A firm that rents racing quadcopters to clubs, schools and company events needs a craft that beginners can crash all weekend. Its customers fly through gates by video goggles, over grass and in sports halls, in dry weather from 0 to 35 °C. Most damage comes from poles and hard landings. A broken arm must not cost the whole craft, and staff must be able to change it between events with hand tools and a soldering iron. No plug that carries power may fit another's socket.

The craft must take what the firm already owns: four-cell packs of 75 × 35 × 35 mm with XT60 plugs, propellers bored for M5 shafts, boards with holes on a 30.5 mm square, pilot cameras of the 22 mm size, and action cameras held by 12 mm straps.

The maker is a small model-aircraft workshop with machine tools and a board line. Its sheet router has no extraction for carbon or glass dust, and it can pay for four small moulds at most.

| Target | Value |
|---|---|
| Yearly volume | 1,000 |
| Works cost, without pack and action camera | 300 euros at most |
| Propeller class and supply | 5 inch, 14.8 V |
| Thrust at full throttle, full pack | 10 N a rotor |
| Mass without pack and action camera | 450 g at most |
| Payload | pack of 170 g, action camera of 70 to 120 g |
| Rotor vibration that reaches the action camera in a hover | a quarter at most |
| Pilot camera tilt, upward | 0 to 35° |
| Carrying case, propellers on, pack off | 360 × 340 × 120 mm |
| Time to change a broken arm | 30 minutes |

## Design

**Six g on a light frame**

Four rotors at 10 N lift 40 N. With an empty craft of about 383 g, a 170 g pack and a 120 g action camera, 673 g flies. It weighs 6.6 N, so full throttle pulls about 6 g. The pack then presses down with 10 N and the action camera with 7 N. A hover needs 1.65 N a rotor. Thrust goes with speed squared, so 26,000 rpm at full throttle becomes about 10,500 rpm, or 175 Hz. The action camera must be isolated from that.

**A wide stance inside the case**

The rotors stand 197 mm apart across the craft and 154 mm fore and aft, a diagonal of 250 mm. The propellers clear each other by 30 mm and the lower plates by 11 mm in plan. A square layout of the same diagonal, 177 mm each way, would bring the discs to about 4 mm from the plates, beside the wiring.

The arms sweep back 20° toward the middle. Their roots then land between the board stack and the equipment at nose and tail.

The video antenna leans back at 45°. Upright, its 84 mm length above a knuckle at 43.5 mm would reach 127 mm and miss the case. Leaning, it ends at 104 mm.

**Arms that break alone**

A frame cut in one piece has fewer screws, but one broken arm scraps it. I use four identical arms, clamped between two lower plates by four M3 bolts each. Every arm rests on a 5 mm seat with a low rim that is open toward the motor, so a loosened arm slides straight out.

Carbon and glass sheet can't be cut here, and buying in cut carbon parts would take money that the motors and boards need. Aluminium of equal mass would be only 2 mm thick, and after a crash it stays bent and tilts the rotor. Phenolic laminate is cheap, light and routes cleanly, so all the flat frame parts are cut from it.

The arm is 4 mm thick. At the outer bolt row the moment is at most 10 N × 78 mm = 780 N·mm. The section there, less two holes, is 14.2 mm wide, which gives 21 MPa against roughly 100 MPa for the laminate. With a modulus of 7 GPa the tip rises by 10 × 74³ / (3 × 7000 × 108), nearly 2 mm. That softness is the price of the cheap sheet.

**Pack and cameras on the upper deck**

Eight 35 mm posts carry the top plate. A pack slung below would need legs and would take every landing, so it lies on top under two straps. A 3 mm rubber pad holds it above the post screws. A 120 g action camera sits 50 mm ahead of centre, so the pack slides back by 120 × 50 / 170 = 35 mm to balance it. One strap runs ahead of the rear middle posts and one behind them, so they hold the pack on both sides of its centre. The rear one passes between the top plate and the video transmitter, whose guard and pads start behind it. Without a pack the straps are slack and could slide, so each is stuck to the underside of the top plate with contact adhesive. With a pack in, the loop itself bears the pull.

The action camera's plate stands on four hollow silicone dampers, estimated at 2 N/mm each. Together 8 N/mm under 120 g gives 41 Hz, and under 70 g about 54 Hz. At 175 Hz about a tenth of the motion should pass, damping apart.

The pilot's camera pivots in a bent aluminium bracket. A second screw on each side runs in a curved slot that stops it at 0 and 45° and locks it between. The antenna's socket is fixed in an upright tail plate, so a knock on the antenna goes into the frame.

**Direct-drive rotors**

Gears would add pinions for grit to wear. A 22 × 5 mm stator wound for 2,300 rpm/V gives 4.15 mN·m/A: 0.075 N·m at 18 A, and 0.12 N·m in bursts at 30 A. For 10 N from a 124 mm disc the ideal power is 184 W. At 60% efficiency it is 306 W, or 0.11 N·m at 26,000 rpm, so the burst torque just covers it.

Two 3 × 8 × 4 mm bearings sit at the ends of a 12.5 mm tube. Thrust passes from the shaft's clip through the lower bearing into a shoulder, not into the press fit. The nuts are handed so that propeller drag tightens them.

**Currents and keyed plugs**

Full throttle draws 4 × 30 = 120 A, which the XT60 and its 12 AWG leads bear for seconds. A tie clamps the leads to a tongue on the power board, so unplugging doesn't pull on the solder. An 18 AWG pair feeds each arm.

The speed controllers lie on the arms, in the propeller wash. One board for all four would be neater, but a single burnt channel would scrap it. On the flight controller the camera, receiver, transmitter and power sockets have 3, 4, 5 and 6 ways, and the motors' signal socket has 7, so no plug fits another's socket.

**Four moulds, and cutters for the rest**

The two propeller hands are injection moulded in glass-filled nylon, and the dampers are pressed in silicone: three moulds of the four allowed. A moulded body shell would need larger tools, and the flat plates do its work without any.

Posts, nuts, shafts, motor bases and bell caps are turned, the last two with some milling. Pads and films are die-cut. Both lower plates share one outline, and one arm shape serves all four corners. Bearings, stators, magnets, radio units, cameras, straps and screws are bought.

**Assembly and arm change**

Bells and motors are built first. Posts, camera bracket and stack screws go on the deck plate while its underside is open. Then bottom plate, seats, arms and deck are stacked, and sixteen bolts are driven from above into press nuts. Power board, motors, controllers, flight controller, radio and camera follow, then the top plate. Propellers go on last.

To change an arm, staff unbutton the action camera plate, which covers the front post screws, and lift the top plate. They take out four bolts, cut the tape, unsolder the supply and signal wires at the speed controller and slide the arm out. On a rear arm they also draw the aerial out of its tube. Motor and controller then move to the new arm.

**Check against the brief**

- Volume of 1,000: not shown. The processes suit it, with three moulds of four, but the hours for 4,000 motors a year must be worked out.
- Works cost: not costed, so parts and hours must be priced against the 300 euros before release. Phenolic sheet, one arm shape, a shared plate outline and few moulds serve it.
- 5 inch class, 14.8 V: met, at 124 mm.
- 10 N a rotor: to be tested. The torque margin is about a tenth.
- Mass: 383 g by estimate against 450 g, to be weighed.
- Payload: to be tested. With the 120 g camera the pack's centre lies only 6 mm inside the rear end of its pad, though between the two straps.
- Vibration: about a tenth by estimate, to be tested.
- Tilt: met, 0 to 35°. The stops allow 45°, but there the top plate covers the lens axis. At 35° the top plate's nose hides everything more than 17° above the lens axis; if that hides gates, the nose must be notched.
- Case: met, at 321 × 301 × 104 mm in 360 × 340 × 120 mm.
- Arm change in 30 minutes: to be tested.
- A weekend of crashes: not shown. Pole strikes and hard landings must be tried, to see that the arm breaks before the plates.
- 0 to 35 °C: not shown. Motors and controllers must be measured under load at 35 °C.
- Supply plugs: met on the flight controller. The bought units' own sockets must be checked when they are chosen. All four motor signals share one seven-way plug, since two plugs of two ways could be swapped. Direction and response are still checked before flight, because two arms changed at once can have their signal wires crossed.
- The firm's own parts: met for M5 propellers, 30.5 mm boards and action camera straps. A 22 mm pilot camera can be locked only if each side has a second M2 hole, 6.5 mm from its pivot; without it the pivot screws alone must hold the tilt. The pack's hold is to be tested. A strap needs about 165 mm to go round pack and top plate, so one of 200 mm would leave only 35 mm for buckle and overlap; the two of 250 mm leave 85 mm each.

These weak spots are still open, and the firm must be told of them:

- Phenolic arms will break sooner than carbon ones, so the firm must stock spares. With about 40 g at its tip an arm rings near 60 Hz, which the rotors pass on spin-up.
- Full throttle is for bursts of about 10 s, because the controllers have no heat sinks. They must not run under load in still air.
- Four motors at 18 A draw 72 A, above the plug's steady 60 A. After 10 s the flight controller caps each motor's throttle at the setting that draws 13 A on a full pack, 52 A together, for a time still to be tested; the spare 8 A covers the boards and the spread between motors. Each speed controller is set to cut out if its rotor is blocked.
- The motors are open to grit, and their air leaves only by a 0.5 mm gap and the lead notch. If they overheat, the arm must be opened under the base's four vents, which it covers.
- There is no fuse, as is usual in racing craft: one that blew in flight would drop it. A short can set the wiring or the pack on fire before anyone pulls the plug, so after soldering staff must first connect the pack through a current-limiting lead. A crash can cause a short too, so the firm must say whether it wants a fuse after all.
- The craft stands on its bolt ends, which can scratch a hall's floor. They need soft caps, which aren't in the model yet.
- With no pack fitted, the loose plug hangs near a propeller. A clip must be added to hold it.

The throttle cap and the blocked-rotor cut-out are settings. No craft leaves the workshop until both are in and tried.

design.py (build123d, millimetres) builds the pieces and their assembly, and ends with product, the parts list, where each made piece names the folder of its shop programs. Its other words: bodies: what moves as one, the first standing still; joins: how the copies of a body hold; joints: a tree, each at 0 in the pose drawn; holds_by: the pair that keeps a setting, or hand, or load; stops: copies that meet at the end of a range; cables: drawn only; order: each copy with the way it comes from, and how far; show: about six seconds of the product at work; carries: the load of its use; yearly: how many are made in a year; spec: the ratings, loads, sizes and flows of such a product; drives: what moves each axis; tools: tool points with their payload; balances: it walks, flies, swims or balances. Part 1 of 2:

FILE: design.py
"""The nose points to -y."""
import math

from build123d import *


# ---------------------------------------------------------------- frame
LAMINATE = "phenolic laminate"
MOTOR_X, MOTOR_Y, ARM_SWEEP = 98.5, 77, 20
PLATE_T, ARM_T, POST_L, POST_D = 1.5, 4, 35, 5
SPACER_L, SPACER_RIM, SPACER_PLAY = 5, (2, 1), 0.1  # a seat under each arm; the width and height of the rim round the arm's root
ARM_BOLT_L = 16  # the craft stands on the ends of its arm bolts
PRESS_NUT, PRESS_NUT_HOLE = (5.6, 1.5), 4.2  # broaching nut KF2-M3: its knurled shank cuts its own splines in the laminate
BOTTOM_Z = ARM_BOLT_L - (PLATE_T + ARM_T + SPACER_L + PLATE_T)
ARM_Z = BOTTOM_Z + PLATE_T + SPACER_L
DECK_Z = ARM_Z + ARM_T
POST_Z = DECK_Z + PLATE_T
TOP_Z = POST_Z + POST_L
M3_HOLE, M2_HOLE, CORNER_R = 3.2, 2.2, 2.5
NOSE_Y = 91.5
LOWER_NOSE, LOWER_NECK, LOWER_WAIST = (22.5, 86.5), (24.5, 68), (24, 28)
TOP_NOSE, TOP_WAIST = (18.3, 88), (22.7, 30)
END_POST_X, END_POST_Y, MID_POST = 15.3, (-80, 83), (16.75, 30)
POST_THREAD_L, POST_DRILL_L = 6.5, 8.5
TAB_Y, TAB_SLOT_X, TAB_SLOT, TAB_EYE_D = 76.5, 9, (9, 1.7), 2.4  # the top plate's slots end outward in a round eye
TAIL_HOLE_Y, TAIL_HOLE_D = 86, 2
DECK_WINDOW = 20  # under the stack
BOTTOM_WINDOWS = [(0, 22, 44), (66, 22, 12), (-66, 22, 12)]  # y, width, length
TAIL_WINDOW_W, TAIL_WINDOW_Y = 28, (61, 68.5, 70.5)  # front edge, rear corners, crown
DIAMOND_Y, DIAMOND = -49.5, (26, 28)
TAB_W, TAB_LEAD_IN, TAB_RELIEF_D, TAIL_PLATE_W = 4.4, 0.6, 2.2, 29.6
DECK_SLOT = (TAB_W + 1, TAB_SLOT[1])  # the lower tabs bear on the round ends of their slots
TAIL_PLATE_WINDOW, TAIL_PLATE_WINDOW_Z = (14, 14), 12
SHELF_W, SHELF_Y = 24, (55, 75)  # behind the rear strap
SHELF_WINDOW = [(3.3, 60), (4.8, 67), (4.8, 72)]

# An arm's own x runs outward through the motor's axis.
ARM_TIP = [(14, 6.5), (6, 12), (-6, 12), (-11, 9.5)]
ARM_NECK, ARM_ROOT, ARM_END = (-18, 7.5), (-82, 10.5), -94.5  # the root lies between the plates
LOBE_U = -73
ARM_BOLT_U, ARM_BOLT_V = (-78, -90), 6.75
SPACER_U, SPACER_RIM_U, SPACER_WINDOW = -74, -84, (14, 6.5)  # the seat's outer end, and that of its rim
ARM_CLIP_HOLE = 8.5  # room for the shaft's clip

# ---------------------------------------------------------------- action camera plate, pad and strap
DAMPER_X, DAMPER_Y = 10.75, (-35.5, -64)
DAMPER_D, DAMPER_NECK, DAMPER_BORE, DAMPER_LIP, DAMPER_GAP = 9.4, 6, 3, 1.5, 3.5
DAMPER_BULB, DAMPER_WALL, DAMPER_FOOT, DAMPER_SHOULDER = 9.8, 0.7, 7, 0.5  # the lower neck is wide, so that the bulb strips off its core
ACTION_Z = TOP_Z + PLATE_T + DAMPER_GAP
ACTION_W, ACTION_Y = 34.5, (-29, -83.5, -86.5)  # rear edge, front corners, crown
ACTION_WINDOWS, ACTION_WINDOW_W = [(-49.5, 28), (-76, 13)], 9.2  # y, length
ACTION_SLOTS, ACTION_SLOT = [(11, -49.5), (8.8, -76)], (14.5, 2.2)
PAD, PAD_Y = (26, 66, 3), 8
STRAP_W, STRAP_T, STRAP_Y = 20, 1.2, (14, 43.5)  # one ahead of the rear middle posts, one behind them
STRAP_HALF, STRAP_Z = (24.5, 17.7), (TOP_Z, TOP_Z + PLATE_T + PAD[2] + 35)  # inside, under the top plate and over a pack 35 high
BUCKLE_WIRE, BUCKLE_PAST, BUCKLE_Z = 2, 1.5, (62, 70)

# ---------------------------------------------------------------- motor, from the underside of its base
MOTOR_D, SEAT_Z = 27.9, 16.7
FOOT_HOLES = (16, 19)  # the standard foot of a 22 size motor: M3 on a 16 x 19 cross
BASE_FOOT_D, BASE_FLOOR, BASE_RIM_Z, BASE_H, BASE_CUP_D = 25, 3, 3.8, 5, 25
TUBE_D, TUBE_STEP_D, TUBE_H, TUBE_WEB_D = 10, 11.5, 12.5, 6.6
MOTOR_SCREW_L, MOTOR_WASHER = 8, (7, 3.2, 0.5)  # its thread fills the floor, and its tip stays clear of the winding
BASE_VENT_R, BASE_VENT_D, LEAD_NOTCH_W = 9, 5, 6.5
BEARING_BORE, BEARING_D, BEARING_W, BEARING_LAND = 3, 8, 4, (4.6, 6.6)  # 693ZZ
BEARING_SEAT_D = BEARING_D - 0.01  # a light press against a shoulder, N7
JOURNAL_D = BEARING_BORE - 0.005  # g5: with its clip off, the bell pulls out by hand
STATOR_D, STATOR_H, STATOR_Z, TEETH = 22, 5, 6, 12  # size 2205
YOKE_D, TOOTH_W, SHOE_T, SLOT_MOUTH = 12.6, 1.6, 0.8, 1.4
COIL_R, COIL_W, COIL_END = (6.5, 9.8), (3.1, 4.6), 1.8
RING_Z, RING_H, RING_WALL = 5.5, 6.8, 1
MAGNETS, MAGNET_W, AIR_GAP, GLUE_GAP = 14, 4.2, 0.25, 0.04
CAP_Z, CAP_SPIGOT, CAP_BORE_D = RING_Z + RING_H, 2.5, 23.2  # the spigot locates the ring
MAGNET_SLOT_W, MAGNET_TOP = MAGNET_W + 0.1, STATOR_Z + STATOR_H  # a slot in the spigot sets each magnet's place and height
CAP_UNDER_Z, CAP_RIM_Z, SPOKE_Z, CAP_HUB_D = 13.5, 13.8, (15, 16.3), 10
SPOKES, SPOKE_W, WINDOW_R = 4, (1.4, 6), 1.1  # width at the hub and at the rim
SHAFT_END, SHAFT_COLLAR, SHAFT_FLANGE, SHAFT_SEAT_D, PRESS = -2.2, (4.2, 0.4), 7.5, 6, 0.03
SHIM_D, SHIM_T = 4.5, 0.5
CLIP_GROOVE_D, CLIP_D, CLIP_T = 2.3, 6, 0.6  # DIN 6799
LEAD_IN = 0.3

# ---------------------------------------------------------------- propeller and nut
PROP_R, BLADES, HUB_D, HUB_H, HUB_BORE = 62, 3, 13, 6.5, 5.1  # 5 inch class, bored for the standard M5 shaft
BLADE_EDGE, BLADE_TIP_R, HUB_PARTING, DRAFT = 0.8, 2.5, 2.8, 0.75  # edges and tips thick enough to fill
# radius, leading edge, trailing edge, height of the chord's middle, pitch angle, thickness
BLADE = [(3, 4.4, -4.4, 3.7, 20, 2.6), (9, 4.8, -5.8, 3.6, 23, 2.1), (15, 5.5, -7.3, 3.3, 23, 1.7), (21, 6.2, -8.3, 3.2, 21, 1.5),
         (27, 6.7, -8.7, 3.3, 19, 1.4), (33, 7.0, -8.5, 3.3, 18, 1.4), (39, 7.1, -7.9, 3.4, 17, 1.3), (45, 6.9, -7.1, 3.6, 15, 1.3),
         (51, 6.4, -6.1, 3.8, 14, 1.3), (57, 5.6, -5.1, 4.0, 13, 1.3), (63, 4.5, -3.9, 4.2, 12, 1.3)]
AEROFOIL = [(0, 0, 0), (0.15, 0.022, 0.8), (0.4, 0.035, 1), (0.7, 0.026, 0.8), (1, 0, 0)]  # along the chord: camber, share of the thickness
PROP_THREAD, PROP_PITCH, THREAD_IN_NUT, THREAD_RELIEF = 5, 0.8, 6, (3.9, 1.8)
NUT_Z = SEAT_Z + HUB_H
SHAFT_TOP = NUT_Z + THREAD_IN_NUT
NUT_AF, NUT_HEX_H, NUT_H, NUT_TIP_D, NUT_BELLY = 8, 2.8, 12, 2.4, (3.1, 8)
NUT_THREAD_L, NUT_DRILL_L = 7.2, 8.4
# place, sweep of the arm, spin (1: anticlockwise from above), blade and spoke as they stand
ROTORS = [("rear right", -1, 1, 180 - ARM_SWEEP, -1, 30, 35), ("front right", -1, -1, 180 + ARM_SWEEP, 1, 85, 83),
          ("rear left", 1, 1, ARM_SWEEP, 1, 35, 52), ("front left", 1, -1, -ARM_SWEEP, -1, 75, 13)]

# ---------------------------------------------------------------- boards
VOLTS, MOTOR_AMPS, BURST_AMPS, THRUST, BATTERY_KG = 14.8, 18, 30, 10, 0.17  # burst and thrust (newtons): a rotor at full throttle on a full pack
STACK_PITCH, BOARD_W, BOARD_T, BOARD_R = 30.5, 36, 1.6, 2.5  # the standard 30.5 stack
STACK_SPACERS, STACK_SCREW_L, LOCK_NUT_H = (3, 12), 25, 4
POWER_Z = POST_Z + STACK_SPACERS[0]
FLIGHT_Z = POWER_Z + BOARD_T + STACK_SPACERS[1]
BATTERY_PAD_X, BATTERY_PAD_Y = -13.3, 4.25
TONGUE_WAIST_L, TONGUE_END, TONGUE_R = 4, (2.2, 12), 0.7  # the battery leads are tied down on a waisted tongue of the power board
FEED_PAD_X, FEED_PAD_Y = (3, 8.2), 15.2
AUX_PAD_X, AUX_PAD_Y, AUX_PAD_PITCH, AUX_PADS = 16, 5.3, 2, ("VBAT", "+12V", "+5V", "+5V", "GND", "GND")
SOCKET_PITCH, SOCKET_H = 1, 1.5  # JST SH
# The flight controller's sockets: the way that each faces, its place along that edge, and its pins by rising x or y.
# No two have the same number of ways, so each takes only its own plug.
SOCKETS = {"power": ((1, 0), AUX_PAD_Y, AUX_PADS), "camera": ((0, -1), 1, ("GND", "+5V", "VIDEO")),
           "motors": ((-1, 0), 0, ("M4", None, "M2", None, "M1", None, "M3")), "receiver": ((0, 1), -1.5, ("GND", "+5V", "SBUS", "TELEMETRY")),
           "transmitter": ((0, 1), 7, ("GND", "+12V", "VIDEO", None, None))}
ESC, ESC_U, ESC_R = (32, 13, 1.2), -45, 1
ESC_X = -13.5  # its supply end, from its own origin
ESC_FEED, ESC_PHASE = (ESC_X + 2.3, 3.9), (ESC_X + ESC[0] - 2.3, 4.1)  # x and y of its wire pads
ESC_ORIGIN_U = ESC_U - ESC[0] / 2 - ESC_X
ESC_PAD, ESC_FILM = (4, 13, 2.5), (34, 14, 0.25)  # under the board are a regulator 1.6 high, the transistors 1 and small chips 0.5
ESC_Z = ESC_FILM[2] + ESC_PAD[2]

# ---------------------------------------------------------------- wraps, sleeves and aerials
TAPE_T, WRAP_CROWN, WRAP_H = 0.3, 6.6, 6.3
WRAP = [(-69, WRAP_H), (-28, WRAP_H), (-23, 5), (-20, 5)]  # along the arm, height inside
LAPS_U, LAP_SLANT, LAP_SEAM = (-61, -53, -45, -37, -29), 14, (0.3, 0.1)  # the edges of the tape's turns
BLACK_WRAP_U = (-68.5, -40)
SLEEVE_T = 0.15
FEED_SLEEVE_U, FEED_SLEEVE_W = (-88, -64), 11.5
PHASE_SLEEVE_U, PHASE_SLEEVE_W = (-23, -14.5), 10
AERIAL_D, AERIAL_BORE, AERIAL_U = 3, 1.6, (-80, -17)

# ---------------------------------------------------------------- camera, radio and battery lead
# Flown at 0 to 35 up. The top plate's nose stays 17 above the lens axis at 35, 28 at 30 and 47 at 20.
CAMERA_Y, CAMERA_Z, CAMERA_TILT, CAMERA_RANGE = -68, 29.5, 35, (0, 45)
CAMERA_W, CAMERA_BACK, CAMERA_FRONT, CAMERA_BOSS, CAMERA_THREAD_L, CAMERA_SOCKET_Z = 22, 5, 3.5, (4, 0.5), 5, 6  # the mini size
LENS_D, LENS_Y, LENS_L, LENS_THREAD, LENS_GLASS_D = 17.5, 18, 4.5, 12, 15  # M12 lens
BRACKET_T, BRACKET_W, BRACKET_R = 1.2, 10, 1.2
BRACKET_HOLE, BRACKET_FOOT = (4, 9), (14, 12)  # its foot reaches back, and its screws stand clear of the camera's swing
TILT_SCREW_R = 6.5  # a second screw in each side runs in a curved slot, whose ends stop the camera
TILT_SCREW = (TILT_SCREW_R * math.sin(math.radians(sum(CAMERA_RANGE) / 2)), -TILT_SCREW_R * math.cos(math.radians(sum(CAMERA_RANGE) / 2)))  # y, z on the camera
WAVE_WASHER = (5, 2.2, 0.5)  # DIN 137
BRACKET_SPAN = CAMERA_W + 2 * CAMERA_BOSS[1]
RECEIVER, RECEIVER_Y, RECEIVER_FOAM = (12, 22, 4), 62, 1
VTX, VTX_Y, VTX_Z = (21, 30, 6), 58, 43.5
VTX_SOCKET, VTX_SOCKET_Y = (10, 18, 2.8), 63
VTX_PAD, VTX_PAD_AT = (4, 16, TOP_Z - PLATE_T - VTX_Z - VTX[2] / 2), (7.5, 63)
SMA_X, SMA_D, SMA_PITCH, SMA_L, SMA_AF, SMA_NUT_T = -2.5, 6.35, 0.706, 11, 8, 2  # SMA, 1/4-36 UNS
SMA_FLAT, SMA_PLAY, SMA_WASHER = 5.9, 0.15, (10, 6.4, 0.5)  # the bulkhead socket's flat lies in a D hole
ANTENNA_D, ANTENNA_TIP_D, KNUCKLE_Y, ANTENNA_RISE = 9.4, 7.6, 101, 45
ANTENNA_L, ANTENNA_THREAD_L = 84, 5
PLUG, PLUG_PINS = (16, 15.6, 8.1), 7.2  # XT60
PLUG_AT, PLUG_HEADING, PLUG_RISE, PLUG_BARE = (-64, 14, 42), 148, 6, 3.5
PLUG_WRAP_L, PLUG_WRAP_T, PLUG_NECK_L = 19.5, 1.2, 2.5
LEAD_D, LEAD_APART = 4, 2.15  # 12 AWG
LEAD_Z = POWER_Z + BOARD_T + LEAD_D / 2
TONGUE_W = 2 * LEAD_APART + LEAD_D
TIE_X, TIE_W, TIE_T, TIE_HEAD = -(BOARD_W + TONGUE_WAIST_L) / 2, 2.5, 1, (4.5, 3.6, 4.5)
FEED_D, PHASE_D, SIGNAL_D = 2.3, 1.8, 0.9  # silicone wire of 18, 20 and 28 AWG

UP = (Align.CENTER, Align.CENTER, Align.MIN)
ARM_AT = [Pos(x * MOTOR_X, y * MOTOR_Y, DECK_Z) * Rot(Z=sweep) for _, x, y, sweep, *_ in ROTORS]
REAR_ARM_AT = [ARM_AT[0], ARM_AT[2]]


def on_arm(k, u, v, z=0):
    return tuple((ARM_AT[k] * Pos(u, v, z)).position)


def quartered(x, y):
    return [(a * x, b * y) for b in (-1, 1) for a in (-1, 1)]


def both_sides(half):
    """An outline from its half at +x."""
    return half + [(-x, y) for x, y in reversed(half) if x]


def both_ends(quarter):
    """An outline from its quarter at +x, +y, which runs toward the tail."""
    return both_sides([(x, -y) for x, y in reversed(quarter)] + quarter)


def rounded(points, radius):
    with BuildSketch(mode=Mode.PRIVATE) as outline:
        Polygon(*points, align=None)
        fillet(outline.vertices(), radius)
    face = outline.face()
    return face if face.normal_at().Z > 0 else -face


def turned(profile):
    """The half section of a round piece, from radius and height."""
    with BuildSketch(Plane.XZ, mode=Mode.PRIVATE) as section:
        Polygon(*profile, align=None)
    return section.sketch


def arm_half_width(u):
    return ARM_NECK[1] + (ARM_ROOT[1] - ARM_NECK[1]) * (u - ARM_NECK[0]) / (ARM_ROOT[0] - ARM_NECK[0])


def drill_point(d):
    return d / 2 / math.tan(math.radians(70))


ARM_HOLES = [(u, s * ARM_BOLT_V) for u in ARM_BOLT_U for s in (-1, 1)]
ARM_BOLTS = [on_arm(k, u, v)[:2] for k in range(4) for u, v in ARM_HOLES]
POSTS = [(s * END_POST_X, y) for y in END_POST_Y for s in (-1, 1)] + quartered(*MID_POST)
STACK = quartered(STACK_PITCH / 2, STACK_PITCH / 2)
DAMPERS = [(s * DAMPER_X, y) for y in DAMPER_Y for s in (-1, 1)]
TAB_SLOTS = [(s * TAB_SLOT_X, TAB_Y) for s in (-1, 1)]
BRACKET_HOLES = [(s * BRACKET_HOLE[0], CAMERA_Y + BRACKET_HOLE[1]) for s in (-1, 1)]
FOOT = [(d / 2 * math.cos(math.radians(45 + 90 * k)), d / 2 * math.sin(math.radians(45 + 90 * k))) for k, d in enumerate(FOOT_HOLES * 2)]


# ================================================================ frame
def lower_outline():
    lobe = [on_arm(2, LOBE_U, v)[:2] for v in (-ARM_ROOT[1], ARM_ROOT[1])]
    return rounded(both_ends([LOWER_WAIST, *lobe, LOWER_NECK, LOWER_NOSE, (0, NOSE_Y)]), CORNER_R)


def make_bottom_plate():
    with BuildPart() as plate:
        with BuildSketch():
            add(lower_outline())
            for y, width, length in BOTTOM_WINDOWS:
                with Locations((0, y)):
                    RectangleRounded(width, length, 4, mode=Mode.SUBTRACT)
            with Locations(*ARM_BOLTS):
                Circle(PRESS_NUT_HOLE / 2, mode=Mode.SUBTRACT)
            with Locations(*POSTS, *STACK):  # a key reaches the heads under the deck
                Circle(M3_HOLE / 2, mode=Mode.SUBTRACT)
        extrude(amount=PLATE_T)
    return plate.part


def make_deck_plate():
    with BuildPart() as plate:
        with BuildSketch():
            add(lower_outline())
            RectangleRounded(DECK_WINDOW, DECK_WINDOW, 3, mode=Mode.SUBTRACT)
            with Locations(*TAB_SLOTS):
                SlotOverall(*DECK_SLOT, mode=Mode.SUBTRACT)
            with Locations(*ARM_BOLTS, *POSTS, *STACK):
                Circle(M3_HOLE / 2, mode=Mode.SUBTRACT)
            with Locations(*BRACKET_HOLES):
                Circle(M2_HOLE / 2, mode=Mode.SUBTRACT)
        extrude(amount=PLATE_T)
    return plate.part


def make_arm():
    half = [*ARM_TIP, ARM_NECK, ARM_ROOT, (ARM_END, ARM_ROOT[1])]
    with BuildPart() as arm:
        with BuildSketch():
            add(rounded(half + [(u, -v) for u, v in reversed(half)], CORNER_R))
            Circle(ARM_CLIP_HOLE / 2, mode=Mode.SUBTRACT)
            with Locations(*ARM_HOLES, *FOOT):
                Circle(M3_HOLE / 2, mode=Mode.SUBTRACT)
        extrude(amount=ARM_T)
    return arm.part


def crowned(width, straight, corners, crown, radius):
    """A rectangle with one arched end."""
    with BuildSketch(mode=Mode.PRIVATE) as outline:
        with BuildLine():
            Polyline((width / 2, corners), (width / 2, straight), (-width / 2, straight), (-width / 2, corners))
            ThreePointArc((-width / 2, corners), (0, crown), (width / 2, corners))
        make_face()
        fillet(outline.vertices(), radius)
    return outline.face()


def make_top_plate():
    across, along = DIAMOND[0] / 2, DIAMOND[1] / 2
    with BuildPart() as plate:
        with BuildSketch():
            add(rounded(both_ends([TOP_WAIST, TOP_NOSE, (0, NOSE_Y)]), CORNER_R))
            add(crowned(TAIL_WINDOW_W, *TAIL_WINDOW_Y, 1.5), mode=Mode.SUBTRACT)
            with Locations((0, DIAMOND_Y)):
                add(rounded([(across, 0), (0, along), (-across, 0), (0, -along)], 4), mode=Mode.SUBTRACT)
            with Locations(*TAB_SLOTS):
                SlotOverall(*TAB_SLOT, mode=Mode.SUBTRACT)
            with Locations(*[(s * (TAB_SLOT_X + TAB_SLOT[0] / 2 - 1), TAB_Y) for s in (-1, 1)]):
                Circle(TAB_EYE_D / 2, mode=Mode.SUBTRACT)
            with Locations((0, TAIL_HOLE_Y)):
                Circle(TAIL_HOLE_D / 2, mode=Mode.SUBTRACT)
            with Locations(*POSTS):
                Circle(M3_HOLE / 2, mode=Mode.SUBTRACT)
            with Locations(*DAMPERS):
                Circle(DAMPER_FOOT / 2, mode=Mode.SUBTRACT)
        extrude(amount=PLATE_T)
    return plate.part


def make_action_camera_plate():
    with BuildPart() as plate:
        with BuildSketch():
            add(crowned(ACTION_W, *ACTION_Y, 2))
            for y, length in ACTION_WINDOWS:
                with Locations((0, y)):
                    RectangleRounded(ACTION_WINDOW_W, length, 1.5, mode=Mode.SUBTRACT)
            with Locations(*[(s * x, y) for x, y in ACTION_SLOTS for s in (-1, 1)]):
                SlotOverall(*ACTION_SLOT, rotation=90, mode=Mode.SUBTRACT)
            with Locations(*DAMPERS):
                Circle(DAMPER_NECK / 2, mode=Mode.SUBTRACT)
        extrude(amount=PLATE_T)
    return plate.part


def make_tail_plate():
    """Stands between deck and top plate on four tabs, and carries the antenna's socket."""
    with BuildSketch() as tabs:
        Rectangle(TAB_W, POST_L + 2 * PLATE_T)
        chamfer(tabs.vertices(), TAB_LEAD_IN)
    with BuildSketch() as keyed:
        Circle((SMA_D + SMA_PLAY) / 2)
        with Locations((0, (SMA_D - SMA_PLAY) / 2 - SMA_FLAT)):
            Rectangle(SMA_D, SMA_D, align=(Align.CENTER, Align.MAX), mode=Mode.SUBTRACT)
        fillet(keyed.vertices().group_by(Axis.Y)[0], 1.1)
    with BuildPart() as plate:
        with BuildSketch():
            Rectangle(TAIL_PLATE_W, POST_L)
            with Locations((-TAB_SLOT_X, 0), (TAB_SLOT_X, 0)):
                add(tabs.sketch)
            with Locations(*[p for s in (-1, 1) for p in quartered(TAB_SLOT_X + s * (TAB_W + TAB_RELIEF_D) / 2, POST_L / 2)]):  # reliefs clear the cutter's radius
                Circle(TAB_RELIEF_D / 2, mode=Mode.SUBTRACT)
            with Locations((0, TAIL_PLATE_WINDOW_Z - POST_L / 2)):
                RectangleRounded(*TAIL_PLATE_WINDOW, 3, mode=Mode.SUBTRACT)
            with Locations((SMA_X, VTX_Z - POST_Z - POST_L / 2)):
                add(keyed.sketch, mode=Mode.SUBTRACT)
        extrude(amount=PLATE_T)
    return plate.part


def make_transmitter_guard():
    with BuildPart() as plate:
        with BuildSketch():
            with Locations((0, sum(SHELF_Y) / 2)):
                RectangleRounded(SHELF_W, SHELF_Y[1] - SHELF_Y[0], 2)
            add(rounded(both_sides(SHELF_WINDOW), 1.2), mode=Mode.SUBTRACT)
        extrude(amount=PLATE_T)
    return plate.part


def make_post():
    r, point = POST_D / 2, POST_DRILL_L + drill_point(2.5)
    end = [(0, point), (1.25, POST_DRILL_L), (1.25, POST_THREAD_L), (1.5, POST_THREAD_L), (1.5, 0), (r - 0.2, 0), (r, 0.2)]
    with BuildPart() as post:
        revolve(turned(end + [(x, POST_L - z) for x, z in reversed(end)]), Axis.Z)
    return post.part


def spacer_pocket():
    """The room for the arm's root, open toward the motor."""
    half = [(ARM_END - SPACER_PLAY, ARM_ROOT[1] + SPACER_PLAY), (SPACER_RIM_U, ARM_ROOT[1] + SPACER_PLAY), (SPACER_RIM_U, 2 * ARM_ROOT[1]), (LOBE_U + 5, 2 * ARM_ROOT[1])]
    with BuildSketch(mode=Mode.PRIVATE) as pocket:
        Polygon(*half, *[(u, -v) for u, v in reversed(half)], align=None)
        fillet(pocket.vertices().group_by(Axis.X)[0], CORNER_R)
        chamfer(pocket.vertices().filter_by(lambda p: abs(p.X - SPACER_RIM_U) < 0.1 and abs(p.Y) < ARM_ROOT[1] + 1), 0.6)
    return pocket.face()


def make_arm_spacer():
    """Bonded on the bottom plate; its rim locates and clocks the arm before the bolts go in."""
    side = ARM_ROOT[1] + SPACER_RIM[0]
    half = [(SPACER_U, ARM_ROOT[1] - 0.5), (ARM_ROOT[0], side), (ARM_END - SPACER_RIM[0], side)]
    with BuildPart() as spacer:
        with BuildSketch():
            add(rounded(half + [(u, -v) for u, v in reversed(half)], CORNER_R))
            with Locations((sum(ARM_BOLT_U) / 2, 0)):
                RectangleRounded(*SPACER_WINDOW, 2, mode=Mode.SUBTRACT)
            with Locations(*ARM_HOLES):
                Circle(M3_HOLE / 2, mode=Mode.SUBTRACT)
        extrude(amount=SPACER_L + SPACER_RIM[1])
        with BuildSketch(Plane.XY.offset(SPACER_L)):
            add(spacer_pocket())
        extrude(amount=SPACER_RIM[1], mode=Mode.SUBTRACT)
    return spacer.part


def damper_core():
    """The room inside a damper."""
    inner, lip = DAMPER_GAP / 2 - DAMPER_WALL, DAMPER_GAP / 2 + PLATE_T + DAMPER_LIP
    foot, top = DAMPER_FOOT / 2 + DAMPER_SHOULDER - 0.3, DAMPER_NECK / 2 + DAMPER_SHOULDER - 0.1
    mouth = DAMPER_FOOT / 2 - DAMPER_WALL
    with BuildPart() as core:
        with BuildSketch(Plane.XZ):
            with BuildLine():
                Polyline((top, inner), (DAMPER_BORE / 2, inner), (DAMPER_BORE / 2, lip), (0, lip), (0, -lip), (mouth, -lip), (mouth, -inner), (foot, -inner))
                ThreePointArc((foot, -inner), (DAMPER_BULB / 2 - DAMPER_WALL, 0), (top, inner))
            make_face()
        revolve(axis=Axis.Z)
    return core.part


def make_damper():
    bulb, neck, lip = DAMPER_GAP / 2, DAMPER_GAP / 2 + PLATE_T, DAMPER_GAP / 2 + PLATE_T + DAMPER_LIP
    upper, lower = ([(d / 2 + DAMPER_SHOULDER, s * bulb), (d / 2, s * bulb), (d / 2, s * neck), (DAMPER_D / 2, s * neck), (DAMPER_D / 2, s * lip), (0, s * lip)]
                    for d, s in ((DAMPER_NECK, 1), (DAMPER_FOOT, -1)))
    core = damper_core()
    with BuildPart() as damper:
        with BuildSketch(Plane.XZ):
            with BuildLine():
                Polyline(*upper, *reversed(lower))
                ThreePointArc(lower[0], (DAMPER_BULB / 2, 0), upper[0])
            make_face()
        revolve(axis=Axis.Z)
        fillet(damper.edges().filter_by(GeomType.CIRCLE).filter_by(lambda e: abs(e.center().Z) > lip - 0.1), 0.6)
        add(core, mode=Mode.SUBTRACT)
    return damper.part


def die_cut_pad(width, length, thickness, radius):
    with BuildPart() as pad:
        with BuildSketch():
            RectangleRounded(width, length, radius)
        extrude(amount=thickness)
    return pad.part


def make_battery_pad():
    """Solid rubber, which holds the pack 1.3 above the heads of the post screws."""
    return die_cut_pad(*PAD, 1)


def make_controller_pad():
    """Solid rubber: the tape's pull doesn't crush it."""
    return die_cut_pad(*ESC_PAD, 1)


def make_controller_insulator():
    return die_cut_pad(*ESC_FILM, 1)


def make_transmitter_pad():
    return die_cut_pad(*VTX_PAD, 1)


def make_receiver_pad():
    return die_cut_pad(*RECEIVER[:2], RECEIVER_FOAM, 1)


# ================================================================ motor
def make_motor_base():
    seat, web, tube, c = BEARING_SEAT_D / 2, TUBE_WEB_D / 2, TUBE_D / 2, LEAD_IN
    profile = [(seat + c, 0), (BASE_FOOT_D / 2, 0), (MOTOR_D / 2, BASE_RIM_Z), (MOTOR_D / 2, BASE_H), (BASE_CUP_D / 2, BASE_H), (BASE_CUP_D / 2, BASE_FLOOR),
               (TUBE_STEP_D / 2, BASE_FLOOR), (TUBE_STEP_D / 2, STATOR_Z), (tube, STATOR_Z), (tube, TUBE_H - c), (tube - c, TUBE_H), (seat + c, TUBE_H),
               (seat, TUBE_H - c), (seat, TUBE_H - BEARING_W), (web, TUBE_H - BEARING_W), (web, BEARING_W), (seat, BEARING_W), (seat, c)]
    with BuildPart() as base:
        revolve(turned(profile), Axis.Z)
        with Locations(*FOOT):
            Cylinder(1.5, BASE_FLOOR, align=UP, mode=Mode.SUBTRACT)
        with PolarLocations(BASE_VENT_R, 4):
            Cylinder(BASE_VENT_D / 2, BASE_FLOOR, align=UP, mode=Mode.SUBTRACT)
        with Locations((-MOTOR_D / 2, 0, BASE_FLOOR)):  # the leads leave along the arm
            Box(MOTOR_D / 3, LEAD_NOTCH_W, BASE_H, align=UP, mode=Mode.SUBTRACT)
    return base.part


def ring(outside, bore, height, edge=0):
    with BuildPart() as part:
        Cylinder(outside / 2, height, align=UP)
        Hole(bore / 2)
        if edge:
            chamfer(part.edges().filter_by(GeomType.CIRCLE), edge)
    return part.part


def make_bearing_outer_ring():
    return ring(BEARING_D, BEARING_LAND[0] + 0.2, BEARING_W, 0.15)


def make_bearing_inner_ring():
    return ring(BEARING_LAND[0], BEARING_BORE, BEARING_W, 0.1)


def make_stator_core():
    shoe = STATOR_D / 2 - SHOE_T
    with BuildPart() as core:
        with BuildSketch():
            Circle(STATOR_D / 2)
            Circle(shoe, mode=Mode.SUBTRACT)
            with PolarLocations(shoe, TEETH, start_angle=180 / TEETH):
                Rectangle(4 * SHOE_T, SLOT_MOUTH, mode=Mode.SUBTRACT)
            with PolarLocations(0, TEETH):
                Rectangle(shoe + SHOE_T / 2, TOOTH_W, align=(Align.MIN, Align.CENTER))
            Circle(YOKE_D / 2)
            Circle(TUBE_D / 2 + GLUE_GAP / 2, mode=Mode.SUBTRACT)
        extrude(amount=STATOR_H)
    return core.part


def make_stator_winding():
    """Twelve coils and the ring of links under them."""
    with BuildPart() as coil:
        for r, width in zip(COIL_R, COIL_W):
            with BuildSketch(Plane.YZ.offset(r)):
                with Locations((0, STATOR_H / 2)):
                    RectangleRounded(width, STATOR_H + 2 * COIL_END, 0.45 * width)
        loft()
        Box(STATOR_D, TOOTH_W, STATOR_H, align=UP, mode=Mode.SUBTRACT)
    with BuildPart() as winding:
        with PolarLocations(0, TEETH):
            add(coil.part)
        revolve(turned([(7, -1), (7.8, -1), (7.8, -0.2), (7, -0.2)]), Axis.Z)
    return winding.part


def make_rotor_ring():
    return ring(MOTOR_D, MOTOR_D - 2 * RING_WALL, RING_H, 0.2)


def make_magnet():
    with BuildPart() as magnet:
        with BuildSketch():
            Circle(MOTOR_D / 2 - RING_WALL - GLUE_GAP / 2)
            Circle(STATOR_D / 2 + AIR_GAP, mode=Mode.SUBTRACT)
            Rectangle(MOTOR_D, MAGNET_W, align=(Align.MIN, Align.CENTER), mode=Mode.INTERSECT)
        extrude(amount=STATOR_H)
    return magnet.part


def cap_window(outside):
    """The gap between the spokes on +x and +y, from the hub out to a diameter."""
    hub, rim = CAP_HUB_D / 2, MOTOR_D / 2
    flare = (SPOKE_W[1] - SPOKE_W[0]) / 2 / (rim - hub)
    apex, far = hub - SPOKE_W[0] / 2 / flare, MOTOR_D
    with BuildSketch(mode=Mode.PRIVATE) as window:
        Polygon((apex, 0), (far, flare * (far - apex)), (flare * (far - apex), far), (0, apex), align=None)
        Circle(outside / 2, mode=Mode.INTERSECT)
        Circle(hub, mode=Mode.SUBTRACT)
        fillet(window.vertices(), WINDOW_R)
    return window.face()


def make_bell_cap():
    bore, spigot, c = SHAFT_SEAT_D / 2, MOTOR_D / 2 - RING_WALL - GLUE_GAP / 2, LEAD_IN
    foot = CAP_Z - CAP_SPIGOT
    profile = [(bore + c, CAP_UNDER_Z), (CAP_BORE_D / 2, CAP_UNDER_Z), (CAP_BORE_D / 2, foot), (spigot - c, foot), (spigot, foot + c), (spigot, CAP_Z), (MOTOR_D / 2, CAP_Z),
               (MOTOR_D / 2, CAP_RIM_Z), (MOTOR_D / 2 - 0.5, SPOKE_Z[0]), (CAP_HUB_D / 2, SPOKE_Z[1]), (CAP_HUB_D / 2, SEAT_Z), (bore, SEAT_Z), (bore, CAP_UNDER_Z + c)]
    with BuildPart() as cap:
        revolve(turned(profile), Axis.Z)
        for z, outside in ((CAP_RIM_Z, MOTOR_D + 6), (foot, CAP_BORE_D)):
            with BuildSketch(Plane.XY.offset(z)):
                with PolarLocations(0, SPOKES):
                    add(cap_window(outside))
            extrude(amount=SEAT_Z, mode=Mode.SUBTRACT)
        with BuildSketch(Plane.XY.offset(foot)):
            with PolarLocations(spigot, MAGNETS):
                Rectangle(4, MAGNET_SLOT_W)
        extrude(amount=MAGNET_TOP - foot, mode=Mode.SUBTRACT)
    return cap.part


def shaft_profile():
    journal, groove, seat, thread, c = JOURNAL_D / 2, CLIP_GROOVE_D / 2, (SHAFT_SEAT_D + PRESS) / 2, PROP_THREAD / 2, LEAD_IN
    clip, collar, relief = -SHIM_T - CLIP_T - 0.05, TUBE_H + SHAFT_COLLAR[1], NUT_Z - 0.6
    return [(0, SHAFT_END), (journal - c, SHAFT_END), (journal, SHAFT_END + c), (journal, clip), (groove, clip), (groove, -SHIM_T), (journal, -SHIM_T),
            (journal, TUBE_H), (SHAFT_COLLAR[0] / 2, TUBE_H), (SHAFT_COLLAR[0] / 2, collar), (SHAFT_FLANGE / 2, collar), (SHAFT_FLANGE / 2, CAP_UNDER_Z),
            (seat, CAP_UNDER_Z), (seat, SEAT_Z - 0.2 - c), (seat - c, SEAT_Z - 0.2), (thread, SEAT_Z - 0.2), (thread, relief - THREAD_RELIEF[1]),
            (THREAD_RELIEF[0] / 2, relief - THREAD_RELIEF[1]), (THREAD_RELIEF[0] / 2, relief), (thread, relief), (thread, SHAFT_TOP - 0.6), (thread - 0.6, SHAFT_TOP), (0, SHAFT_TOP)]


def make_shaft():
    """One shape for both hands: drag tightens a right-hand nut on an anticlockwise rotor, and a left-hand one on a clockwise rotor."""
    with BuildPart() as shaft:
        revolve(turned(shaft_profile()), Axis.Z)
    return shaft.part


def make_shim():
    return ring(SHIM_D, BEARING_BORE + 0.1, SHIM_T)


def make_clip():
    with BuildPart() as clip:
        with BuildSketch():
            Circle(CLIP_D / 2)
            Circle(CLIP_GROOVE_D / 2, mode=Mode.SUBTRACT)
            Polygon((0, -0.97), (CLIP_D / 2, -0.97), (CLIP_D / 2, 0.97), (0, 0.97), align=None, mode=Mode.SUBTRACT)
        extrude(amount=CLIP_T)
    return clip.part


# ================================================================ propeller
def camber_line(row):
    """y, z and thickness at the stations of one blade section, from the leading edge back."""
    _, lead, trail, height, pitch, thick = row
    width, rise = lead - trail, math.tan(math.radians(pitch))
    return [(lead - s * width, height + (0.5 - s) * width * rise + camber * width, BLADE_EDGE + share * (thick - BLADE_EDGE)) for s, camber, share in AEROFOIL]


def make_blade():
    lead, trail = BLADE[-1][1] + 0.3, BLADE[-1][2] - 0.3
    with BuildPart() as blade:
        for row in BLADE:
            upper, lower = ([(y, z + side * t / 2) for y, z, t in camber_line(row)] for side in (1, -1))
            with BuildSketch(Plane.YZ.offset(row[0])):
                with BuildLine():
                    Spline(*upper)
                    Line(upper[-1], lower[-1])
                    Spline(*reversed(lower))
                    Line(lower[0], upper[0])
                make_face()
        loft()
        with BuildSketch():  # the bullnose tip
            with BuildLine():
                ThreePointArc((PROP_R - BLADE_TIP_R, lead + 0.7), (PROP_R - 0.9, lead - 1), (PROP_R - 0.3, lead - BLADE_TIP_R))
                ThreePointArc((PROP_R - 0.3, lead - BLADE_TIP_R), (PROP_R - 0.2, 0), (PROP_R - 0.3, trail + BLADE_TIP_R))
                ThreePointArc((PROP_R - 0.3, trail + BLADE_TIP_R), (PROP_R - 0.9, trail + 1), (PROP_R - BLADE_TIP_R, trail - 0.7))
                Polyline((PROP_R - BLADE_TIP_R, trail - 0.7), (PROP_R + 2, trail - 0.7), (PROP_R + 2, lead + 0.7), (PROP_R - BLADE_TIP_R, lead + 0.7))
            make_face()
        extrude(amount=HUB_H, both=True, mode=Mode.SUBTRACT)
    return blade.part


def propeller(spin):
    lean, edge, bore, rim = math.tan(math.radians(DRAFT)), 0.4, HUB_BORE / 2, HUB_D / 2
    below, above = lean * HUB_PARTING, lean * (HUB_H - HUB_PARTING)  # the bore's waist centres it on the shaft's plain shank
    hub = [(bore + below, 0), (rim - below, 0), (rim, HUB_PARTING), (rim - above, HUB_H - edge), (rim - edge, HUB_H), (bore + above, HUB_H), (bore, HUB_PARTING)]
    with BuildPart() as prop:
        revolve(turned(hub), Axis.Z)
        with PolarLocations(0, BLADES):
            add(make_blade())
        if spin < 0:
            mirror(about=Plane.XZ, mode=Mode.REPLACE)
    return prop.part


def make_anticlockwise_propeller():
    return propeller(1)


def make_clockwise_propeller():
    return propeller(-1)


def make_propeller_nut():
    flat, corner, core, edge = NUT_AF / 2 - 0.1, NUT_AF / 2 + 0.7, (PROP_THREAD - PROP_PITCH) / 2, 0.45
    with BuildPart() as nut:
        with BuildSketch(Plane.XZ):
            with BuildLine():
                Polyline((NUT_TIP_D / 2 - 0.6, NUT_H), (0, NUT_H), (0, NUT_DRILL_L + drill_point(2 * core)), (core, NUT_DRILL_L), (core, NUT_THREAD_L), (PROP_THREAD / 2, NUT_THREAD_L),
                         (PROP_THREAD / 2, 0), (flat, 0), (corner, edge), (corner, NUT_HEX_H - edge), (flat, NUT_HEX_H))
                ThreePointArc((flat, NUT_HEX_H), NUT_BELLY, (NUT_TIP_D / 2 + 0.3, NUT_H - 0.6))
                Line((NUT_TIP_D / 2 + 0.3, NUT_H - 0.6), (NUT_TIP_D / 2 - 0.6, NUT_H))
            make_face()
        revolve(axis=Axis.Z)
        with BuildSketch():
            RegularPolygon(NUT_AF / 2, 6, major_radius=False)
        extrude(amount=NUT_H, mode=Mode.INTERSECT)
    return nut.part


# ================================================================ boards
def make_power_board():
    edge, ears = -BOARD_W / 2, -BOARD_W / 2 - TONGUE_WAIST_L
    with BuildPart() as board:
        with BuildSketch() as outline:
            RectangleRounded(BOARD_W, BOARD_W, BOARD_R)
            for x, size in ((edge, (TONGUE_WAIST_L, TONGUE_W)), (ears, TONGUE_END)):
                with Locations((x, 0)):
                    Rectangle(*size, align=(Align.MAX, Align.CENTER))
            fillet(outline.vertices().filter_by(lambda p: p.X < edge + 0.1 and abs(p.Y) < TONGUE_END[1]), TONGUE_R)
            with Locations(*STACK):
                Circle(M3_HOLE / 2, mode=Mode.SUBTRACT)
        extrude(amount=BOARD_T)
    return board.part


def make_flight_controller():
    with BuildPart() as board:
        with BuildSketch():
            RectangleRounded(BOARD_W, BOARD_W, BOARD_R)
            with Locations(*STACK):
                Circle(M3_HOLE / 2, mode=Mode.SUBTRACT)
        extrude(amount=BOARD_T)
    return board.part


def make_speed_controller():
    with BuildPart() as board:
        with BuildSketch():
            with Locations((ESC_X + ESC[0] / 2, 0)):
                RectangleRounded(*ESC[:2], ESC_R)
        extrude(amount=ESC[2])
    return board.part


# ================================================================ wraps, sleeves and aerials
def wrap_height(u):
    (u0, h0), (u1, h1) = next(pair for pair in zip(WRAP, WRAP[1:]) if u <= pair[1][0])
    return h0 + (h1 - h0) * (u - u0) / (u1 - u0)


def wrap_section(u, layers, ridge=0):
    """Round the arm and over what lies on it, so many layers of tape out; with a ridge it passes over the aerial tube too."""
    t, side, top = layers * TAPE_T, arm_half_width(u), wrap_height(u)
    half = [(side + t, -ARM_T - t), (side + t, 0.8 + 0.3 * t), (WRAP_CROWN + 0.6 * t, top + t)]
    with BuildSketch(Plane.YZ.offset(u), mode=Mode.PRIVATE) as section:
        Polygon(*both_sides(half + [(AERIAL_D / 2 + 0.3 * t, ridge + t)] * bool(ridge)), align=None)
        corners = section.vertices().filter_by(lambda v: v.Y > 0)
        fillet(corners, 1.5 + t)
        if t:
            fillet(section.vertices().filter_by(lambda v: v.Y < -ARM_T), t)
    return section.sketch


AERIAL_Z = WRAP_H + TAPE_T + AERIAL_D / 2


def wrap(stations, layer, ridge=0):
    with BuildPart() as tape:
        loft([wrap_section(u, layer + 1, ridge) for u in stations], ruled=True)
        loft([wrap_section(u, layer, ridge) for u in stations], ruled=True, mode=Mode.SUBTRACT)
    return tape.part


def make_yellow_wrap():
    stations = [u for u, _ in WRAP]
    tape = wrap(stations, 0)
    with BuildPart() as seams:
        with Locations(*[Pos(X=u) * Rot(Z=LAP_SLANT) for u in LAPS_U]):
            Box(LAP_SEAM[0], 4 * ARM_ROOT[1], 4 * WRAP_H)
        loft([wrap_section(u, 1 - LAP_SEAM[1] / TAPE_T) for u in stations], ruled=True, mode=Mode.SUBTRACT)
    with BuildPart() as wound:
        add(tape)
        add(seams.part, mode=Mode.SUBTRACT)
    return wound.part


def make_black_wrap():
    return wrap(BLACK_WRAP_U, 1, AERIAL_Z + AERIAL_D / 2 - TAPE_T)


def flat_sleeve(ends, width, wire_d, top):
    """Heat-shrink over wires that lie side by side; one end is under the tape."""
    with BuildPart() as sleeve:
        with BuildSketch(Plane.YZ.offset(ends[0])):
            with Locations((0, top - SLEEVE_T - wire_d / 2)):
                SlotOverall(width, wire_d + 2 * SLEEVE_T)
                SlotOverall(width - 2 * SLEEVE_T, wire_d, mode=Mode.SUBTRACT)
        extrude(amount=ends[1] - ends[0])
    return sleeve.part


def make_feed_sleeve():
    return flat_sleeve(FEED_SLEEVE_U, FEED_SLEEVE_W, FEED_D, WRAP_H)


def make_phase_sleeve():
    return flat_sleeve(PHASE_SLEEVE_U, PHASE_SLEEVE_W, PHASE_D, WRAP[-1][1])


def make_aerial_tube():
    return ring(AERIAL_D, AERIAL_BORE, AERIAL_U[1] - AERIAL_U[0])


# ================================================================ camera and radio
def make_camera():
    """Cased board camera; it looks along -y, and its pivots lie on x."""
    with BuildPart() as camera:
        with BuildSketch(Plane.XZ.offset(-CAMERA_BACK)):
            RectangleRounded(CAMERA_W, CAMERA_W, 3)
        extrude(amount=CAMERA_BACK + CAMERA_FRONT)
        fillet(camera.faces().sort_by(Axis.Y)[-1].edges(), 2)
        for y, width, radius in ((CAMERA_FRONT, CAMERA_W, 3), (CAMERA_FRONT + 4, 16, 7.5)):
            with BuildSketch(Plane.XZ.offset(y)):
                RectangleRounded(width, width, radius)
        loft()
        for y0, y1, d in ((CAMERA_FRONT + 4, CAMERA_FRONT + 6.5, 15), (CAMERA_FRONT, LENS_Y, LENS_THREAD), (LENS_Y - LENS_L, LENS_Y, LENS_D)):  # lock ring, thread, hood
            with BuildSketch(Plane.XZ.offset(y0)):
                Circle(d / 2)
            extrude(amount=y1 - y0)
        chamfer(camera.faces().sort_by(Axis.Y)[0].edges(), 0.5)
        with BuildSketch(Plane.XZ.offset(LENS_Y)):
            Circle(LENS_GLASS_D / 2)
        extrude(amount=-1.5, mode=Mode.SUBTRACT)
        with BuildSketch(Plane.YZ):
            SlotArc(Edge.make_line((0, 0), TILT_SCREW), CAMERA_BOSS[0])
        extrude(amount=BRACKET_SPAN / 2, both=True)
        with Locations(*[(s * BRACKET_SPAN / 2, y, z) for s in (-1, 1) for y, z in ((0, 0), TILT_SCREW)]):
            Cylinder(1, 2 * CAMERA_THREAD_L, rotation=(0, 90, 0), mode=Mode.SUBTRACT)
        with Locations((0, CAMERA_BACK, CAMERA_SOCKET_Z)):  # three-way socket
            Box(6, 4, 3, mode=Mode.SUBTRACT)
    return camera.part


def make_lens_glass():
    with BuildPart() as glass:
        with BuildSketch(Plane.XZ):
            with BuildLine():
                Polyline((LENS_GLASS_D / 2, 0.4), (LENS_GLASS_D / 2, 0), (0, 0), (0, 1.4))
                TangentArc((0, 1.4), (LENS_GLASS_D / 2, 0.4), tangent=(1, 0))
            make_face()
        revolve(axis=Axis.Z)
    return glass.part


def tilt_slot():
    """Under a pivot at the origin."""
    sweep = CAMERA_RANGE[1] - CAMERA_RANGE[0]
    with BuildSketch(mode=Mode.PRIVATE) as slot:
        SlotArc(Edge.make_circle(TILT_SCREW_R, start_angle=270 - sweep / 2, end_angle=270 + sweep / 2), M2_HOLE)
    return slot.face()

def make_camera_bracket():
    pivot, inside, outside = CAMERA_Z - POST_Z, BRACKET_SPAN / 2, BRACKET_SPAN / 2 + BRACKET_T
    with BuildPart() as bracket:
        with BuildSketch(Plane.XZ):
            RectangleRounded(2 * outside, 4 * pivot, BRACKET_R + BRACKET_T, align=(Align.CENTER, Align.MIN))
            with Locations((0, BRACKET_T)):
                RectangleRounded(2 * inside, 4 * pivot, BRACKET_R, align=(Align.CENTER, Align.MIN), mode=Mode.SUBTRACT)
        extrude(amount=BRACKET_W, both=True)
        with BuildSketch(Plane.YZ):
            SlotCenterToCenter(2 * pivot, BRACKET_W, rotation=90)
            with Locations((0, pivot)):
                Circle(M2_HOLE / 2, mode=Mode.SUBTRACT)
                add(tilt_slot(), mode=Mode.SUBTRACT)
        extrude(amount=2 * outside, both=True, mode=Mode.INTERSECT)
        with BuildSketch():
            RectangleRounded(*BRACKET_FOOT, CORNER_R, align=(Align.CENTER, Align.MIN))
        extrude(amount=BRACKET_T)
        fillet(bracket.edges().filter_by(Axis.Z).filter_by(lambda e: abs(e.center().X) < BRACKET_FOOT[0] / 2 + 0.1 and e.center().Y < BRACKET_W / 2 + 0.1), BRACKET_R)
        with Locations(*[(x, y - CAMERA_Y) for x, y in BRACKET_HOLES]):
            Hole(M2_HOLE / 2)
    return bracket.part


def make_receiver():
    with BuildPart() as receiver:
        Box(*RECEIVER, align=UP)
        fillet(receiver.edges().filter_by(Axis.Y), 1)
    return receiver.part


SMA_FACE = TAB_Y - PLATE_T / 2


def make_video_transmitter():
    face = SMA_FACE - VTX_Y
    with BuildPart() as transmitter:
        Box(*VTX)
        fillet(transmitter.edges().filter_by(Axis.Y), 1)
        with BuildSketch(Plane.XZ.offset(-face)):
            with Locations((SMA_X, 0)):
                RegularPolygon(SMA_AF / 2, 6, major_radius=False)
        extrude(amount=face - VTX[1] / 2)
        with BuildSketch(Plane.XZ.offset(-face)):
            with Locations((SMA_X, 0)):
                Circle(SMA_D / 2)
            with Locations((SMA_X, SMA_D / 2 - SMA_FLAT)):
                Rectangle(SMA_D, SMA_D, align=(Align.CENTER, Align.MAX), mode=Mode.SUBTRACT)
        extrude(amount=-SMA_L)
    return transmitter.part


def make_transmitter_socket():
    with BuildPart() as socket:
        Box(*VTX_SOCKET, align=UP)
        with Locations((0, VTX_SOCKET[1] / 2 - 3.5, VTX_SOCKET[2])):  # latch groove
            Box(VTX_SOCKET[0], 1.2, 1.6, mode=Mode.SUBTRACT)
    return socket.part


def hex_nut(across, height, thread, collar=0):
    with BuildPart() as nut:
        with BuildSketch():
            RegularPolygon(across / 2, 6, major_radius=False)
        extrude(amount=height)
        if collar:
            with Locations((0, 0, height)):
                Cone(0.47 * across, 0.4 * across, collar, align=UP)
        Hole(thread / 2)
    return nut.part


ANTENNA_Y = SMA_FACE + SMA_L - ANTENNA_THREAD_L


def make_antenna():
    """Sleeved dipole with a knuckle; its coupling starts at y = 0."""
    knuckle = KNUCKLE_Y - ANTENNA_Y
    with BuildPart() as antenna:
        with Locations(Pos(0, knuckle, 0) * Rot(X=ANTENNA_RISE - 90)):
            Cone(ANTENNA_D / 2 - 0.2, ANTENNA_TIP_D / 2, ANTENNA_L, align=UP)
        fillet(antenna.edges().filter_by(GeomType.CIRCLE).sort_by(Axis.Z)[-1], 3)
        with Locations((0, knuckle, 0)):
            Sphere(ANTENNA_D / 2 + 0.2, rotation=(0, 90, 0))
        Cylinder(ANTENNA_D / 2, knuckle, rotation=(-90, 0, 0), align=UP)
        Cylinder(SMA_D / 2, ANTENNA_THREAD_L, rotation=(-90, 0, 0), align=UP, mode=Mode.SUBTRACT)
    return antenna.part


# ================================================================ battery lead and strap
PLUG_PLACE = Pos(PLUG_AT) * Rot(Z=PLUG_HEADING) * Rot(Y=-PLUG_RISE)


def plug_section(x, grow):
    """The XT60's keyed outline: square on the plus side, chamfered on the minus side."""
    w, h = PLUG[1] / 2 + grow, PLUG[2] / 2 + grow
    key = 2.6 + 0.6 * grow
    return Plane.YZ.offset(x) * rounded([(-w, -h), (w - key, -h), (w, key - h), (w, h - key), (w - key, h), (-w, h)], 1.4 + grow)


def make_battery_plug():
    """Its mouth is at x = 0."""
    with BuildPart() as plug:
        extrude(plug_section(0, 0), amount=-PLUG[0])
        extrude(plug_section(0, -0.8), amount=-8, mode=Mode.SUBTRACT)
        with BuildSketch(Plane.YZ.offset(-8)):
            with Locations((-PLUG_PINS / 2, 0), (PLUG_PINS / 2, 0)):
                Circle(1.75)
        extrude(amount=7)
    return plug.part


def make_plug_wrap():
    """Round the plug, then in a step down to a neck round its leads."""
    tail = -PLUG_BARE - PLUG_WRAP_L
    shoulder, neck = tail + PLUG_NECK_L + 1, tail + PLUG_NECK_L
    with BuildPart() as sleeve:
        loft([plug_section(x, grow) for x, grow in ((-PLUG_BARE, PLUG_WRAP_T), (shoulder, PLUG_WRAP_T), (neck, -0.2), (tail, -0.5))], ruled=True)
        loft([plug_section(x, grow) for x, grow in ((-PLUG_BARE, 0), (shoulder + 1, 0), (neck + 1, -1.2), (tail, -1.2))], ruled=True, mode=Mode.SUBTRACT)
    return sleeve.part


def battery_lead(side):
    """From its pad on the power board, over the tongue and up to the plug, in bends of three diameters; side 1 is plus."""
    pad, tie = Vector(BATTERY_PAD_X + 3, side * BATTERY_PAD_Y, LEAD_Z), Vector(TIE_X - TIE_W / 2, side * LEAD_APART, LEAD_Z)
    cup, mouth = ((PLUG_PLACE * Pos(x, -side * LEAD_APART, 0)).position for x in (-PLUG[0], -PLUG_BARE - PLUG_WRAP_L))
    out, into = Vector(-1, 0, 0), (cup - mouth).normalized()
    chord, both, turn = mouth - tie, out + into, 2 * (1 - out.dot(into))
    reach = (math.sqrt(chord.dot(both) ** 2 + turn * chord.dot(chord)) - chord.dot(both)) / turn  # two arcs with equal tangents
    middle = (tie + mouth + (out - into) * reach) / 2
    with BuildPart() as lead:
        with BuildLine() as way:
            first = FilletPolyline(pad, (1 - BOARD_W / 2, tie.Y, LEAD_Z), tie, radius=3 * LEAD_D)
            rise = TangentArc(tie, middle, tangent=out)
            TangentArc(middle, mouth, tangent=rise % 1)
            Line(mouth, cup)
        with BuildSketch(Plane(first @ 0, z_dir=first % 0)):
            Circle(LEAD_D / 2)
        sweep(path=way.wire())
    return lead.part


def make_red_lead():
    return battery_lead(1)


def make_black_lead():
    return battery_lead(-1)


def make_lead_tie():
    """Round the tongue's waist and both leads: it clamps them to the board, and so takes the pull of unplugging off their pads."""
    span, height = TONGUE_W, BOARD_T + LEAD_D
    with BuildPart() as tie:
        with BuildSketch(Plane.YZ):
            for grow, mode in ((TIE_T, Mode.ADD), (0, Mode.SUBTRACT)):
                with BuildSketch(mode=Mode.PRIVATE) as outline:
                    with Locations((0, height / 2)):
                        Rectangle(span + 2 * grow, height + 2 * grow)
                    fillet(outline.vertices().group_by(Axis.Y)[-1], LEAD_D / 2 + grow)
                    fillet(outline.vertices().group_by(Axis.Y)[0], 0.05 + grow)
                add(outline.sketch, mode=mode)
        extrude(amount=TIE_W / 2, both=True)
        with Locations((-0.5, (span + TIE_HEAD[1]) / 2 + TIE_T / 2, BOARD_T + 0.2)):
            Box(*TIE_HEAD, align=UP)
    return tie.part


def strap_side(z, grow):
    """Half the width of the strap's loop at a height, so far out from its inner face."""
    lean = (STRAP_HALF[0] - STRAP_HALF[1]) / (STRAP_Z[1] - STRAP_Z[0])
    return STRAP_HALF[0] - lean * (z - STRAP_Z[0]) + grow * math.hypot(1, lean)


def strap_outline(grow):
    bottom, top = STRAP_Z[0] - grow, STRAP_Z[1] + grow
    return rounded(both_sides([(strap_side(bottom, grow), bottom), (strap_side(top, grow), top)]), 1 + grow)


BUCKLE_BARS = [(-strap_side(z, 2 * STRAP_T), z) for z in BUCKLE_Z]


def make_strap():
    """Closed as round a pack: from the sewn eye under the top plate, over the pack, through the buckle and back."""
    low, high = BUCKLE_Z
    with BuildPart() as strap:
        with BuildSketch(Plane.XZ):
            add(strap_outline(2 * STRAP_T))
            Rectangle(4 * STRAP_HALF[0], high, align=(Align.CENTER, Align.MIN), mode=Mode.SUBTRACT)  # the second layer ends here
            add(strap_outline(STRAP_T))
            with Locations((-STRAP_HALF[0], low)):  # open between the buckle's bars
                Rectangle(10, high - low, align=(Align.CENTER, Align.MIN), mode=Mode.SUBTRACT)
            with Locations(*BUCKLE_BARS):
                Circle(BUCKLE_WIRE / 2 + 0.3 + STRAP_T)
            add(strap_outline(0), mode=Mode.SUBTRACT)
            with Locations(*BUCKLE_BARS):
                Circle(BUCKLE_WIRE / 2 + 0.3, mode=Mode.SUBTRACT)
        extrude(amount=STRAP_W / 2, both=True)
    return strap.part


def make_buckle():
    half = STRAP_W / 2 + BUCKLE_PAST + BUCKLE_WIRE / 2
    (x0, z0), (x1, z1) = BUCKLE_BARS
    with BuildPart() as buckle:
        with BuildLine() as way:
            FilletPolyline((x0, -half, z0), (x0, half, z0), (x1, half, z1), (x1, -half, z1), radius=2, close=True)
        with BuildSketch(Plane(way.wire() @ 0, z_dir=way.wire() % 0)):
            Circle(BUCKLE_WIRE / 2)
        sweep(path=way.wire())
    return buckle.part


# ================================================================ screws
def button_screw(length):
    """ISO 7380 M3."""
    with BuildPart() as screw:
        with BuildSketch(Plane.XZ):
            with BuildLine():
                Polyline((1.15, 1.65), (0, 1.65), (0, -length), (1.15, -length), (1.5, 0.36 - length), (1.5, 0), (2.85, 0), (2.85, 0.25))
                RadiusArc((2.85, 0.25), (1.15, 1.65), -3.5)
            make_face()
        revolve(axis=Axis.Z)
        with BuildSketch(Plane.XY.offset(1.65)):
            RegularPolygon(1, 6, major_radius=False)
        extrude(amount=-1.1, mode=Mode.SUBTRACT)
    return screw.part


def pan_screw(length):
    """ISO 7045 M2."""
    with BuildPart() as screw:
        revolve(turned([(0, -length), (0.75, -length), (1, 0.24 - length), (1, 0), (2, 0), (2, 0.7), (1.2, 1.6), (0, 1.6)]), Axis.Z)
        with Locations((0, 0, 1.6)):
            Box(2, 0.5, 1.8, mode=Mode.SUBTRACT)
            Box(0.5, 2, 1.8, mode=Mode.SUBTRACT)
    return screw.part


def make_press_nut():
    """Its body bears on z = 0, and its shank points to -z."""
    body, shank = PRESS_NUT[0] / 2, PRESS_NUT_HOLE / 2
    with BuildPart() as nut:
        revolve(turned([(1.5, 0.1 - PLATE_T), (shank - 0.2, 0.1 - PLATE_T), (shank, 0.3 - PLATE_T), (shank, 0), (body, 0), (body, PRESS_NUT[1] - 0.2),
                        (body - 0.2, PRESS_NUT[1]), (1.5, PRESS_NUT[1])]), Axis.Z)
    return nut.part


# ================================================================ assembly
FLIP = Rot(X=180)
BELL_AT = [Pos(x * MOTOR_X, y * MOTOR_Y, DECK_Z) * Rot(Z=spoke) for _, x, y, *_, spoke in ROTORS]
PROP_AT = {spin: [Pos(x * MOTOR_X, y * MOTOR_Y, DECK_Z + SEAT_Z) * Rot(Z=blade) for _, x, y, _, s, blade, _ in ROTORS if s == spin] for spin in (1, -1)}
CAMERA_PLACE = Pos(0, CAMERA_Y, CAMERA_Z) * Rot(X=-CAMERA_TILT)
BEARING_Z = (0, TUBE_H - BEARING_W)
ESC_PAD_U = [ESC_U + s * (ESC[0] - ESC_PAD[0]) / 2 for s in (-1, 1)]

if __name__ == "__main__":
    arm, post, arm_spacer, damper = make_arm(), make_post(), make_arm_spacer(), make_damper()
    base, core, winding, cap, rotor_ring, magnet = make_motor_base(), make_stator_core(), make_stator_winding(), make_bell_cap(), make_rotor_ring(), make_magnet()
